**Kick-off: offset insulating bracket for 36 kV switchgear**

Our panel builders need an insulating bracket that holds a live copper bar in front of an earthed frame and off to one side of its fixing holes. Plan for 3,000 a year.

**It must mate with**
- Frame: flat steel, 40 mm wide and at least 4 mm thick, with two 11 mm holes 80 mm apart. M10 bolts enter 13 to 15 mm and are tightened to 32 Nm.
- Bar: copper, 40 x 10 mm, with a 9 mm hole. An M8 bolt enters 10 to 13 mm and is tightened to 12 Nm.
- The bar's near face lies 339 mm in front of the frame. Its hole is 206 mm to one side of the middle of the frame holes, along their line. The bar runs square to that line and parallel to the frame.

**Room and mass**
- At most 320 mm along the line of holes, 45 mm along the bar, and 2 kg, so that one fitter can hold it in place.

**Electrical duty**
- 36 kV, 50 Hz; 70 kV for one minute; 170 kV impulse.
- 320 mm clearance in air, also between phases. Creepage at least 350 mm. Clean, dry indoor rooms only.
- The bar carries 630 A and reaches 90 °C. No current passes through the bracket.

**Mechanical duty**
- Fault current 62.5 kA peak. Phases stand side by side along the line of holes, at least 400 mm between centres. Brackets are at most 550 mm apart along each bar.
- Failing load at the bar's near face at least 4 kN, the post-insulator class: both ways along the line of holes, and towards the frame.
- A fitter's 200 N push along the bar must do no damage.

Our trade is moulded electrical insulation. One press and one operator are free for this job, so allow for a single mould with one cavity.

## Design

**1. What the loads come to**

The fault force on one bracket is 0.2 x 62.5² x 0.55 / 0.40 = 1,074 N, along the line of the frame holes. It acts at the middle of the 10 mm bar, 344 mm from the frame, so the fixing sees 1,074 x 0.344 = 369 Nm. The 4 kN failing load, at the bar's near face, gives 4,000 x 0.339 = 1,356 Nm the same way. Pushed towards the frame, 4 kN acts on a 206 mm offset and gives 824 Nm. The main loads therefore lie in one plane, and only a hand pushes across it. For reserve, I rate the bracket for a fault force of 1,406 N, as with brackets 630 mm apart and phases 350 mm apart. That holds for strength only: at 350 mm, the bars would be just 310 mm apart in air.

**2. Bridge the offset with insulation, not metal**

- *Straight post with a live metal arm.* The arm reaches 206 mm towards the next phase. That bar's edge is 400 - 20 = 380 mm away, which leaves 174 mm where 320 mm is required.
- *Earthed steel arm under a straight post.* Clearance leaves 339 - 320 = 19 mm for the steel. At 45 mm wide, 4 kN along the line of holes at the top of a 320 mm post bends it with 4,000 x 320 / (45 x 19² / 6) = 473 MPa, far above the yield of mild steel. A smooth 320 mm post also falls short on creepage.
- *One L-shaped insulator.* Live metal stays at the bar and earthed metal at the frame. I choose this.

**3. A ribbed web instead of a slab or a plate**

A solid L, 40 mm thick, has about 54,700 mm² in plan and weighs about 4 kg, twice the limit. A bare 8 mm plate is light, but 200 N across a 130 mm wide leg gives 200 x 339 / (130 x 8² / 6) = 49 MPa. My working limit for the resin is 47 MPa, 0.6 of a tensile strength of about 78 MPa.

So the web is 8 mm thick and ribs carry the bending:

- An 8 mm flange, 40 mm high, follows the arm's outer edge. The web deepens from 28 mm at the tip at 26 degrees, as the moment grows towards the elbow.
- A 14 mm diagonal, also 40 mm high, runs from the elbow to the inner end of the foot.
- An 11 mm rib, 26 mm high, runs down the outside of the leg.
- A foot 30 mm deep, of which 16 mm has the full height, closes the triangle.

Next to the foot, diagonal and low rib are 94 mm apart. The fault puts 1,074 x 0.314 / 0.094 = 3.6 kN in each. The low rib with its ledge of web has about 310 mm², so it sees 12 MPa. At 4 kN it sees 42 MPa.

The ribs stand equally on both faces. Ribs on one face only would bow the web as the resin shrinks. The inner corner has a 40 mm radius because arm and leg both bend there.

**4. Resin that leaves no voids**

The body is silica-filled epoxy, gelled under pressure. A void at 36 kV discharges and erodes the wall around it, and injection-moulded plastic tends to leave shrinkage voids in a section as thick as this foot. The glass transition is at 105 °C or more, against 90 °C at the bar.

**5. Threads in brass, with no metal from end to end**

Resin threads would creep and crack under bolt preload. Three blind brass inserts are cast in: one M8 at the tip and two M10 in the foot. Blind holes keep resin out of the threads, and the buried ends are domed to keep the electric field low.

*Tip.* A 22 mm collar stands 0.5 mm proud of the resin pad, so the hot bar is clamped on metal only. A domed boss, 31 mm in diameter, leaves 8.5 mm of resin over the insert's 14 mm head.

*Foot.* 32 Nm gives about 32 / (0.2 x 0.010) = 16 kN in each M10. The 24 mm collar bears on the steel round its 11 mm hole with 16,000 / 357 = 45 MPa. At 4 kN, the far bolt is about 90 mm from the middle of the strip on which the foot tips, so it takes 1,356 / 0.090 = 15 kN. That is about the estimated preload, so the joint may start to open at the failing load; the fault force adds only 369 / 0.090 = 4.1 kN. Two shoulders on each insert share the 15 kN over 275 mm², at 55 MPa in compression on the resin even if the bond has let go.

**6. A seat that stops the foot rocking**

The foot tapers at 12 degrees into a flat seat 34 mm high and about 118 mm long, level with the collars. Its edges bear on the frame as heels in both directions. Collars alone would leave a heel of only 12 mm against a push along the bar; the seat gives 17 mm. That push, taken at 250 N for reserve, then needs 250 x 339 / 17 = 5.0 kN from two bolts that hold 32 kN.

**7. How each piece is made**

- **Body:** pressure gelation in one steel mould at 140 to 160 °C. At about 15 minutes a shot, 3,000 a year take 750 hours, so one cavity is enough. The halves open across the web and part at one face of it, with 2 degrees of draft on the ribs. Rib crests have 2 mm radii and the main roots 2.5 mm. Slides form the pad and the seat flat, without draft.
- **Tip insert and foot inserts:** turned, knurled, drilled and tapped from free-cutting brass bar, then parted off. The drill runs at least three pitches past the thread and leaves about 3 mm of brass or more behind its point. No plating, because the resin must bond to the brass.
- **Bought parts:** resin and brass bar. Bolts, washers and spring washers belong to the switchgear.

**8. Order of assembly**

1. Degrease and preheat the inserts.
2. Screw them on the mould's pins, which locate them and close the threads. Draw the foot inserts up against the seat slide.
3. Close the mould, fill it from below with degassed resin and hold pressure until it gels.
4. Unscrew the pins, withdraw the slides, open, eject and trim the flash.
5. Post-cure for 8 hours at 140 °C and cool slowly on a flat support.
6. Gauge the threads; test withstand voltage and partial discharge.
7. On site, bolt the foot to the frame, then the bar to the tip without forcing it.

**9. Check against the brief**

| Target | Verdict |
|---|---|
| 3,000 a year, one cavity | Met: 750 press hours |
| Bar 339 mm out, 206 mm aside; holes 80 mm apart | Met |
| At most 320 mm wide, 45 mm along the bar | Met: 290 and 40 mm |
| At most 2 kg | Met: 1.55 kg |
| Bolt entry up to 13 and 15 mm | Met: 16 and 18 mm of thread |
| 12 and 32 Nm | To be tested; about 13 MPa shear on each knurl |
| Clearance 320 mm | Met: 339 mm from exposed live metal to the frame; 400 - 40 = 360 mm between bars |
| Creepage 350 mm | Met: 398 mm with the bar fitted |
| 70 kV and 170 kV | To be tested |
| Bar at 90 °C | To be tested; at least 15 °C below glass transition |
| Fault force 1,074 N | To be tested; 12 MPa in the low rib, more at the blends |
| Failing load 4 kN | To be tested; estimated 60 MPa at the inner corner, more at the foot collars if the seat does not bear |
| 200 N along the bar | To be tested; estimated 41 MPa at 250 N, but 57 MPa at the foot collars if the seat does not bear |

**Weak spots**

- Creepage is 398 / 36 = 11 mm per kV. Where 16 mm per kV is asked, the part is good for 24 kV only. Sheds would add creepage, but they would complicate the mould.
- The bracket is soft across its plane: the tip moves an estimated 15 mm under 250 N. Nothing stops an overload but breaking.
- The bond between resin and brass is the only seal, so cleaning the inserts matters.
- The resin at the rim of the foot collars depends on a flat frame. If the seat does not bear, it sees an estimated 57 MPa under 250 N along the bar, above my working limit, and 74 MPa at 4 kN, close to its strength. The brass must never sit below the seat. This one I do not accept yet: the panel builders have still to say how flat their frame is, and from that I must work out how far the collars may stand proud. If the seat cannot be sure to bear, the foot needs more resin round the collars.

design.py (build123d, millimetres) builds the pieces and their assembly, and ends with product, the parts list, where each made piece names the folder of its shop programs. Its other words: bodies: what moves as one, the first standing still; joins: how the copies of a body hold; order: each copy with the way it comes from, and how far; stands: false if it is held, hung or bolted down; mounted: what a wall, door or bench holds; part_of: the larger machine; in_place: wound, tied or threaded where it sits; carries: the load of its use; yearly: how many are made in a year; spec: the ratings, loads, sizes and flows of such a product; tools: tool points with their payload.

FILE: design.py
"""L-shaped insulating bracket for medium-voltage switchgear: an epoxy body cast round three brass inserts."""
from collections import namedtuple
from math import cos, radians, tan

from build123d import *


# Body: the arm runs along X and the leg along Y; sizes in plan hold at the parting line
ARM, LEG, HEIGHT = 290, 324, 40
MID = HEIGHT / 2  # the ribs stand alike on both sides of the web
WEB, LEG_WIDTH = 8, 130  # the web's thickness
PARTING, DRAFT, SEAM = MID - WEB / 2, 2, 0.3
TIP_DEPTH, TAPER = 28, 26  # the web's depth at the tip, and the angle at which it grows
INNER_R, WEB_R = 40, 5
FLANGE, FOOT = 8, 16  # the walls along the arm and across the wide end
ELBOW_X, ELBOW_R, CROOK_R = 293, 7, 6  # where flange and diagonal meet, and the radii outside and inside
DIAGONAL, SLANT = 14, 18
RIB, RIB_HEIGHT, LEDGE = 11, 26, 5  # the low rib along the leg, and the web outside it
POCKET_R, SHELF_R = 11, 16  # the pocket's corners at the diagonal, and between foot and low rib
EDGE_R, ROOT_R, END_R = 2, 2.5, 3  # crests, roots and ends of the ribs
MARGIN = 5  # run-out of the root blends
PAD_WIDTH, PAD_DEPTH, PAD_RISE, PAD_R = 46, 5, 0.4, 1.5
BOSS_D, BOSS_ROOT_R = 31, 1.5  # behind the pad
FOOT_STEP = 0.5  # the foot ends just past the low rib, so that their blend runs all round
SEAT_WIDTH, SEAT_HEIGHT = 122, 34  # the flat seat that bears on the frame
SEAT_RISE, SEAT_BEVEL = 14, 12  # how far it lies behind the foot, and the angle at which that tapers into it
SEAT_INNER_R, SEAT_OUTER_R = 7, 16  # its corners at the diagonal and at the low rib
SEAT_X, BOLT_SPACING = 229, 80  # its middle, and the bolts to each side of it

# Inserts, with ISO 261 coarse threads of class 6H: the face lies at z = 0 and the buried end points down.
# Corners are (diameter, depth, radius). A collar takes the bolt's clamping force, and the shoulder behind each waist the pull.
# A diamond knurl that follows the corner "knurled" keys an insert against turning; it is drawn smooth
Insert = namedtuple("Insert", "thread pitch thread_depth drill_depth knurled corners")
TIP_INSERT = Insert(thread=8, pitch=1.25, thread_depth=16, drill_depth=20, knurled=2, corners=[
    (22, 0, 1), (22, 1.5, 1),  # collar, with a round rim because it is live
    (11.5, 8, 5), (11.5, 15.5, 4),  # waist, where collar and head screen the knurl
    (14, 17.5, 4), (14, 26, 7)])  # domed head
FOOT_INSERT = Insert(thread=10, pitch=1.5, thread_depth=18, drill_depth=22.5, knurled=4, corners=[
    (24, 0, 0), (24, 3, 1),  # collar, flush with the seat
    (15, 3, 1.2), (15, 7, 1.2), (20, 7, 0.8), (20, 12.5, 0.8),  # waist and knurled ring
    (15, 12.5, 1.2), (15, 16.5, 1.2), (20, 16.5, 0.8), (20, 27, 9.5)])  # second waist and domed head
PROUD = 0.5  # the tip insert's face stands clear of the pad, so that the hot conductor is clamped on metal only
CHAMFER, DRILL_POINT = 0.3, 140

# Ratings, for clean, dry rooms only: clearance to the frame is 339 and creepage 398 from a 40 wide bar, as on indoor bushings of this class
KV, KA = 36, 25
# The conductor runs along Z, so that a short circuit loads the bracket in the plane of the L; across it, it bears a hand only
PEAK_KA, PHASE_SPACING, SPAN = 2.5 * KA, 350, 630  # phases so far apart at least, brackets along the bar at most
FAULT_NEWTONS = round(0.2 * PEAK_KA ** 2 * SPAN / PHASE_SPACING)
BREAKING_NEWTONS, HAND_NEWTONS = 4000, 250

WEB_X, RIB_X, FOOT_Y, SEAT_Y = ARM - LEG_WIDTH, ARM - LEDGE, LEG - FOOT, LEG + SEAT_RISE
FOOT_X = RIB_X + FOOT_STEP
SEAT = Plane((SEAT_X, SEAT_Y, MID), x_dir=(1, 0, 0), z_dir=(0, 1, 0))
TIP_PLACE = Location((PAD_WIDTH / 2, -PAD_RISE - PROUD, MID), (90, 0, 0))
FOOT_PLACES = [SEAT.location * Pos(side * BOLT_SPACING / 2, 0) for side in (-1, 1)]


def slope(angle):
    return tan(radians(angle))


def tap_drill(size):
    return round(size.thread - size.pitch, 1)


def diagonal(y, inward=0):
    """The point at y on the diagonal rib's outer face, or so far in from that face."""
    return ELBOW_X - y * slope(SLANT) - inward / cos(radians(SLANT)), y


def crossing(x):
    """The point at x on the diagonal rib's outer face."""
    return x, (ELBOW_X - x) / slope(SLANT)


def rounded(*corners):
    """A face from its corners, anticlockwise: (x, y) if sharp, (x, y, radius) if round."""
    with BuildSketch(mode=Mode.PRIVATE) as outline:
        Polygon(*[corner[:2] for corner in corners], align=None)
        for x, y, *radius in corners:
            if any(radius):
                fillet(outline.vertices().sort_by_distance((x, y))[0], *radius)
    return outline.face()


def drafted(outline, *levels):
    """The outline drawn from the parting line to each level, with draft and a rounded crest."""
    parting = Plane.XY.offset(PARTING)
    with BuildPart(mode=Mode.PRIVATE) as rib:
        for z in levels:
            with BuildPart() as half:
                extrude(parting * outline, amount=z - PARTING)
                draft(half.faces().filter_by(Plane.XY, reverse=True), parting, DRAFT if z > PARTING else -DRAFT)
                fillet(half.edges().group_by(Axis.Z, reverse=z > PARTING)[0], EDGE_R)
    return rib.part


def insert_profile(size):
    """Half the outside of an insert."""
    corners = [(d / 2, -depth, radius) for d, depth, radius in reversed(size.corners)]
    with BuildSketch(mode=Mode.PRIVATE) as profile:
        add(rounded((-MARGIN, 0), (-MARGIN, corners[0][1]), *corners))
        split(bisect_by=Plane.YZ)
    return profile.face()


def insert_blank(size):
    """An insert before it is drilled, which is also the room that it takes in the resin."""
    with BuildPart(mode=Mode.PRIVATE) as blank:
        with BuildSketch(Plane.XZ):
            add(insert_profile(size))
        revolve(axis=Axis.Z)
    return blank.part


def tapped_insert(size):
    """An insert with its thread, which is blind to keep the resin out."""
    major, core = size.thread / 2, tap_drill(size) / 2
    with BuildPart() as insert:
        add(insert_blank(size))
        with BuildSketch(Plane.XZ):
            Polygon((0, 0), (0, -size.drill_depth - core / slope(DRILL_POINT / 2)), (core, -size.drill_depth),
                    (core, -size.thread_depth), (major, -size.thread_depth), (major, -CHAMFER), (major + CHAMFER, 0), align=None)
        revolve(axis=Axis.Z, mode=Mode.SUBTRACT)
    return insert.part


def make_tip_insert():
    """Live: its wide face takes the conductor's clamping force."""
    return tapped_insert(TIP_INSERT)


def make_foot_insert():
    """Earthed: it takes a bolt through the switchgear's frame."""
    return tapped_insert(FOOT_INSERT)


def make_body():
    front = [(0, END_R), (END_R, 0), (ELBOW_X, 0, ELBOW_R)]
    back = SEAT_Y + MARGIN
    with BuildPart() as body:
        # Flange, diagonal and foot
        high_ribs = rounded(*front, (*diagonal(FOOT_Y), POCKET_R), (FOOT_X, FOOT_Y, END_R), (FOOT_X, back, END_R),
                            (*diagonal(back, DIAGONAL), END_R), (*diagonal(FLANGE, DIAGONAL), CROOK_R), (0, FLANGE, END_R))
        add(drafted(high_ribs, 0, HEIGHT))

        # Low rib round the pocket
        low_rib = rounded(diagonal(DIAGONAL, RIB), (RIB_X, DIAGONAL), (RIB_X, LEG), diagonal(LEG, RIB))
        pocket = rounded((*crossing(RIB_X - RIB), POCKET_R), (RIB_X - RIB, FOOT_Y, SHELF_R), (*diagonal(FOOT_Y), POCKET_R))
        add(drafted(low_rib - pocket, MID - RIB_HEIGHT / 2, MID + RIB_HEIGHT / 2))
        shelf_roots = body.edges(Select.NEW).filter_by(GeomType.LINE).filter_by(Plane.XY)

        # Web; all roots are blended on both sides, then it is cut back flush with the flange and runs out into the foot
        free_edge = [(WEB_X, back + MARGIN), (WEB_X, TIP_DEPTH + WEB_X * slope(TAPER), INNER_R),
                     (0, TIP_DEPTH, WEB_R), (0, FLANGE + MARGIN + END_R, END_R)]
        web = rounded((-MARGIN, -MARGIN), diagonal(-MARGIN, -MARGIN), (ARM, crossing(RIB_X)[1]), (ARM, back + MARGIN),
                      *free_edge, (-MARGIN, FLANGE))
        add(drafted(web, PARTING + WEB))
        floors = body.faces().filter_by(Plane.XY).filter_by_position(Axis.Z, MID - WEB, MID + WEB).sort_by(SortBy.AREA)
        pocket_roots = floors[:2].edges()
        outer_roots = [edge for floor in floors[2:] for edge in floor.inner_wires().edges()]
        fillet(pocket_roots + outer_roots, ROOT_R)
        fillet(shelf_roots, EDGE_R)
        outline = rounded(*front, crossing(ARM), (ARM, LEG, INNER_R), (RIB_X, back), diagonal(back, DIAGONAL),
                          (*diagonal(LEG, DIAGONAL), WEB_R), (WEB_X, LEG, WEB_R), (WEB_X, FOOT_Y), (0, FOOT_Y))
        add(drafted(outline, -END_R, HEIGHT + END_R), mode=Mode.INTERSECT)

        # Mounting seat: a slide forms it flat, without draft, and the foot tapers into it without a step
        with BuildPart(mode=Mode.SUBTRACT):
            with BuildSketch(SEAT):
                Rectangle(SEAT_WIDTH + MARGIN, HEIGHT + MARGIN)
            extrude(amount=SEAT_RISE + FOOT, both=True)
            with BuildSketch(SEAT) as seat:
                Rectangle(SEAT_WIDTH, SEAT_HEIGHT)
                fillet(seat.vertices().group_by(Axis.X)[0], SEAT_INNER_R)
                fillet(seat.vertices().group_by(Axis.X)[-1], SEAT_OUTER_R)
            extrude(amount=-SEAT_RISE - FOOT, taper=-SEAT_BEVEL, mode=Mode.SUBTRACT)

        # Domed boss: an even cover of resin over the live insert
        head_d, length, _ = TIP_INSERT.corners[-1]
        with BuildSketch(Plane.XY.offset(MID)):
            with Locations((PAD_WIDTH / 2, TIP_PLACE.position.Y)):
                SlotCenterToCenter(2 * length - head_d, BOSS_D, rotation=90)
            with Locations((PAD_WIDTH / 2, FLANGE / 2)):
                Rectangle(BOSS_D, BOSS_D, align=Align.MIN, mode=Mode.INTERSECT)
        revolve(axis=Axis(TIP_PLACE))
        fillet(body.edges(Select.NEW), BOSS_ROOT_R)

        # Flat pad round the tip insert
        with BuildPart() as pad:
            with BuildSketch(Plane.XZ.offset(PAD_RISE)):
                add(rounded((PAD_WIDTH, 0), (PAD_WIDTH, HEIGHT), ((HEIGHT - PARTING) * slope(DRAFT), HEIGHT, EDGE_R),
                            (0, PARTING), (PARTING * slope(DRAFT), 0, EDGE_R)))
            extrude(amount=-PAD_DEPTH)
            fillet(pad.edges().group_by(Axis.Y)[0].sort_by(Axis.X)[:-1], PAD_R)

        # Mould seam along the flange
        with BuildSketch(Plane.YZ.offset(PAD_WIDTH)):
            with Locations((SEAM, PARTING)):
                RegularPolygon(2 * SEAM, 4)
        extrude(amount=ARM - ELBOW_R - PAD_WIDTH)

        # Room of the cast-in inserts
        add(TIP_PLACE * insert_blank(TIP_INSERT), mode=Mode.SUBTRACT)
        with Locations(*FOOT_PLACES):
            add(insert_blank(FOOT_INSERT), mode=Mode.SUBTRACT)
    return body.part


if __name__ == "__main__":
    body, tip_insert, foot_insert = make_body(), make_tip_insert(), make_foot_insert()
    assembly = Compound(children=[
        Location() * body,  # Body-1
        TIP_PLACE * tip_insert,  # Tip insert-1
        *[place * foot_insert for place in FOOT_PLACES],  # Foot insert
    ])

INSERTS = ["Tip insert-1", "Foot insert-1", "Foot insert-2"]
product = {
    "name": "Cast epoxy insulating bracket",
    "yearly": 3000,
    "pieces": {
        "Body": {"folder": "body", "material": "cast epoxy", "finish": "#c8503a plastic"},
        "Tip insert": {"folder": "tip_insert", "material": "brass C360", "finish": "brass"},
        "Foot insert": {"folder": "foot_insert", "material": "brass C360", "finish": "brass"},
    },
    "bodies": {"bracket": ["Body-1", *INSERTS]},
    "joins": [["Body-1", insert, "overmould"] for insert in INSERTS],
    "order": [{"put": INSERTS}, {"put": ["Body-1"], "in_place": "poured"}],  # the inserts are screwed on the mould's pins first
    "part_of": "medium-voltage switchgear",
    "stands": False,
    "mounted": INSERTS[1:],  # by the switchgear's own bolts and spring washers, tightened to 32 Nm, which also earth them
    "carries": [{"on": ["Tip insert-1"], "newtons": FAULT_NEWTONS, "way": [1, 0, 0]}],
    "spec": {
        "volts": KV * 1000, "hz": 50, "bil_kv": 170, "amps": 630, "ka": KA, "grams": 1550,  # the current stays in the conductor that it holds
        "site": "indoors, clean and dry", "least_phase_spacing": PHASE_SPACING, "greatest_span": SPAN,
        "size": [ARM, SEAT_Y, HEIGHT],
        "mates": [["Tip insert-1", f"M{TIP_INSERT.thread}"], *[[insert, f"M{FOOT_INSERT.thread}"] for insert in INSERTS[1:]]],
        "swap": {"pull": [0, -1, 0], "grip": "Body-1", "live": False, "tools": True},
        "loads": [*[{"on": "Tip insert-1", "newtons": BREAKING_NEWTONS, "way": way} for way in ([1, 0, 0], [-1, 0, 0], [0, 1, 0])],
                  {"on": "Tip insert-1", "newtons": HAND_NEWTONS, "way": [0, 0, -1]}],
    },
}
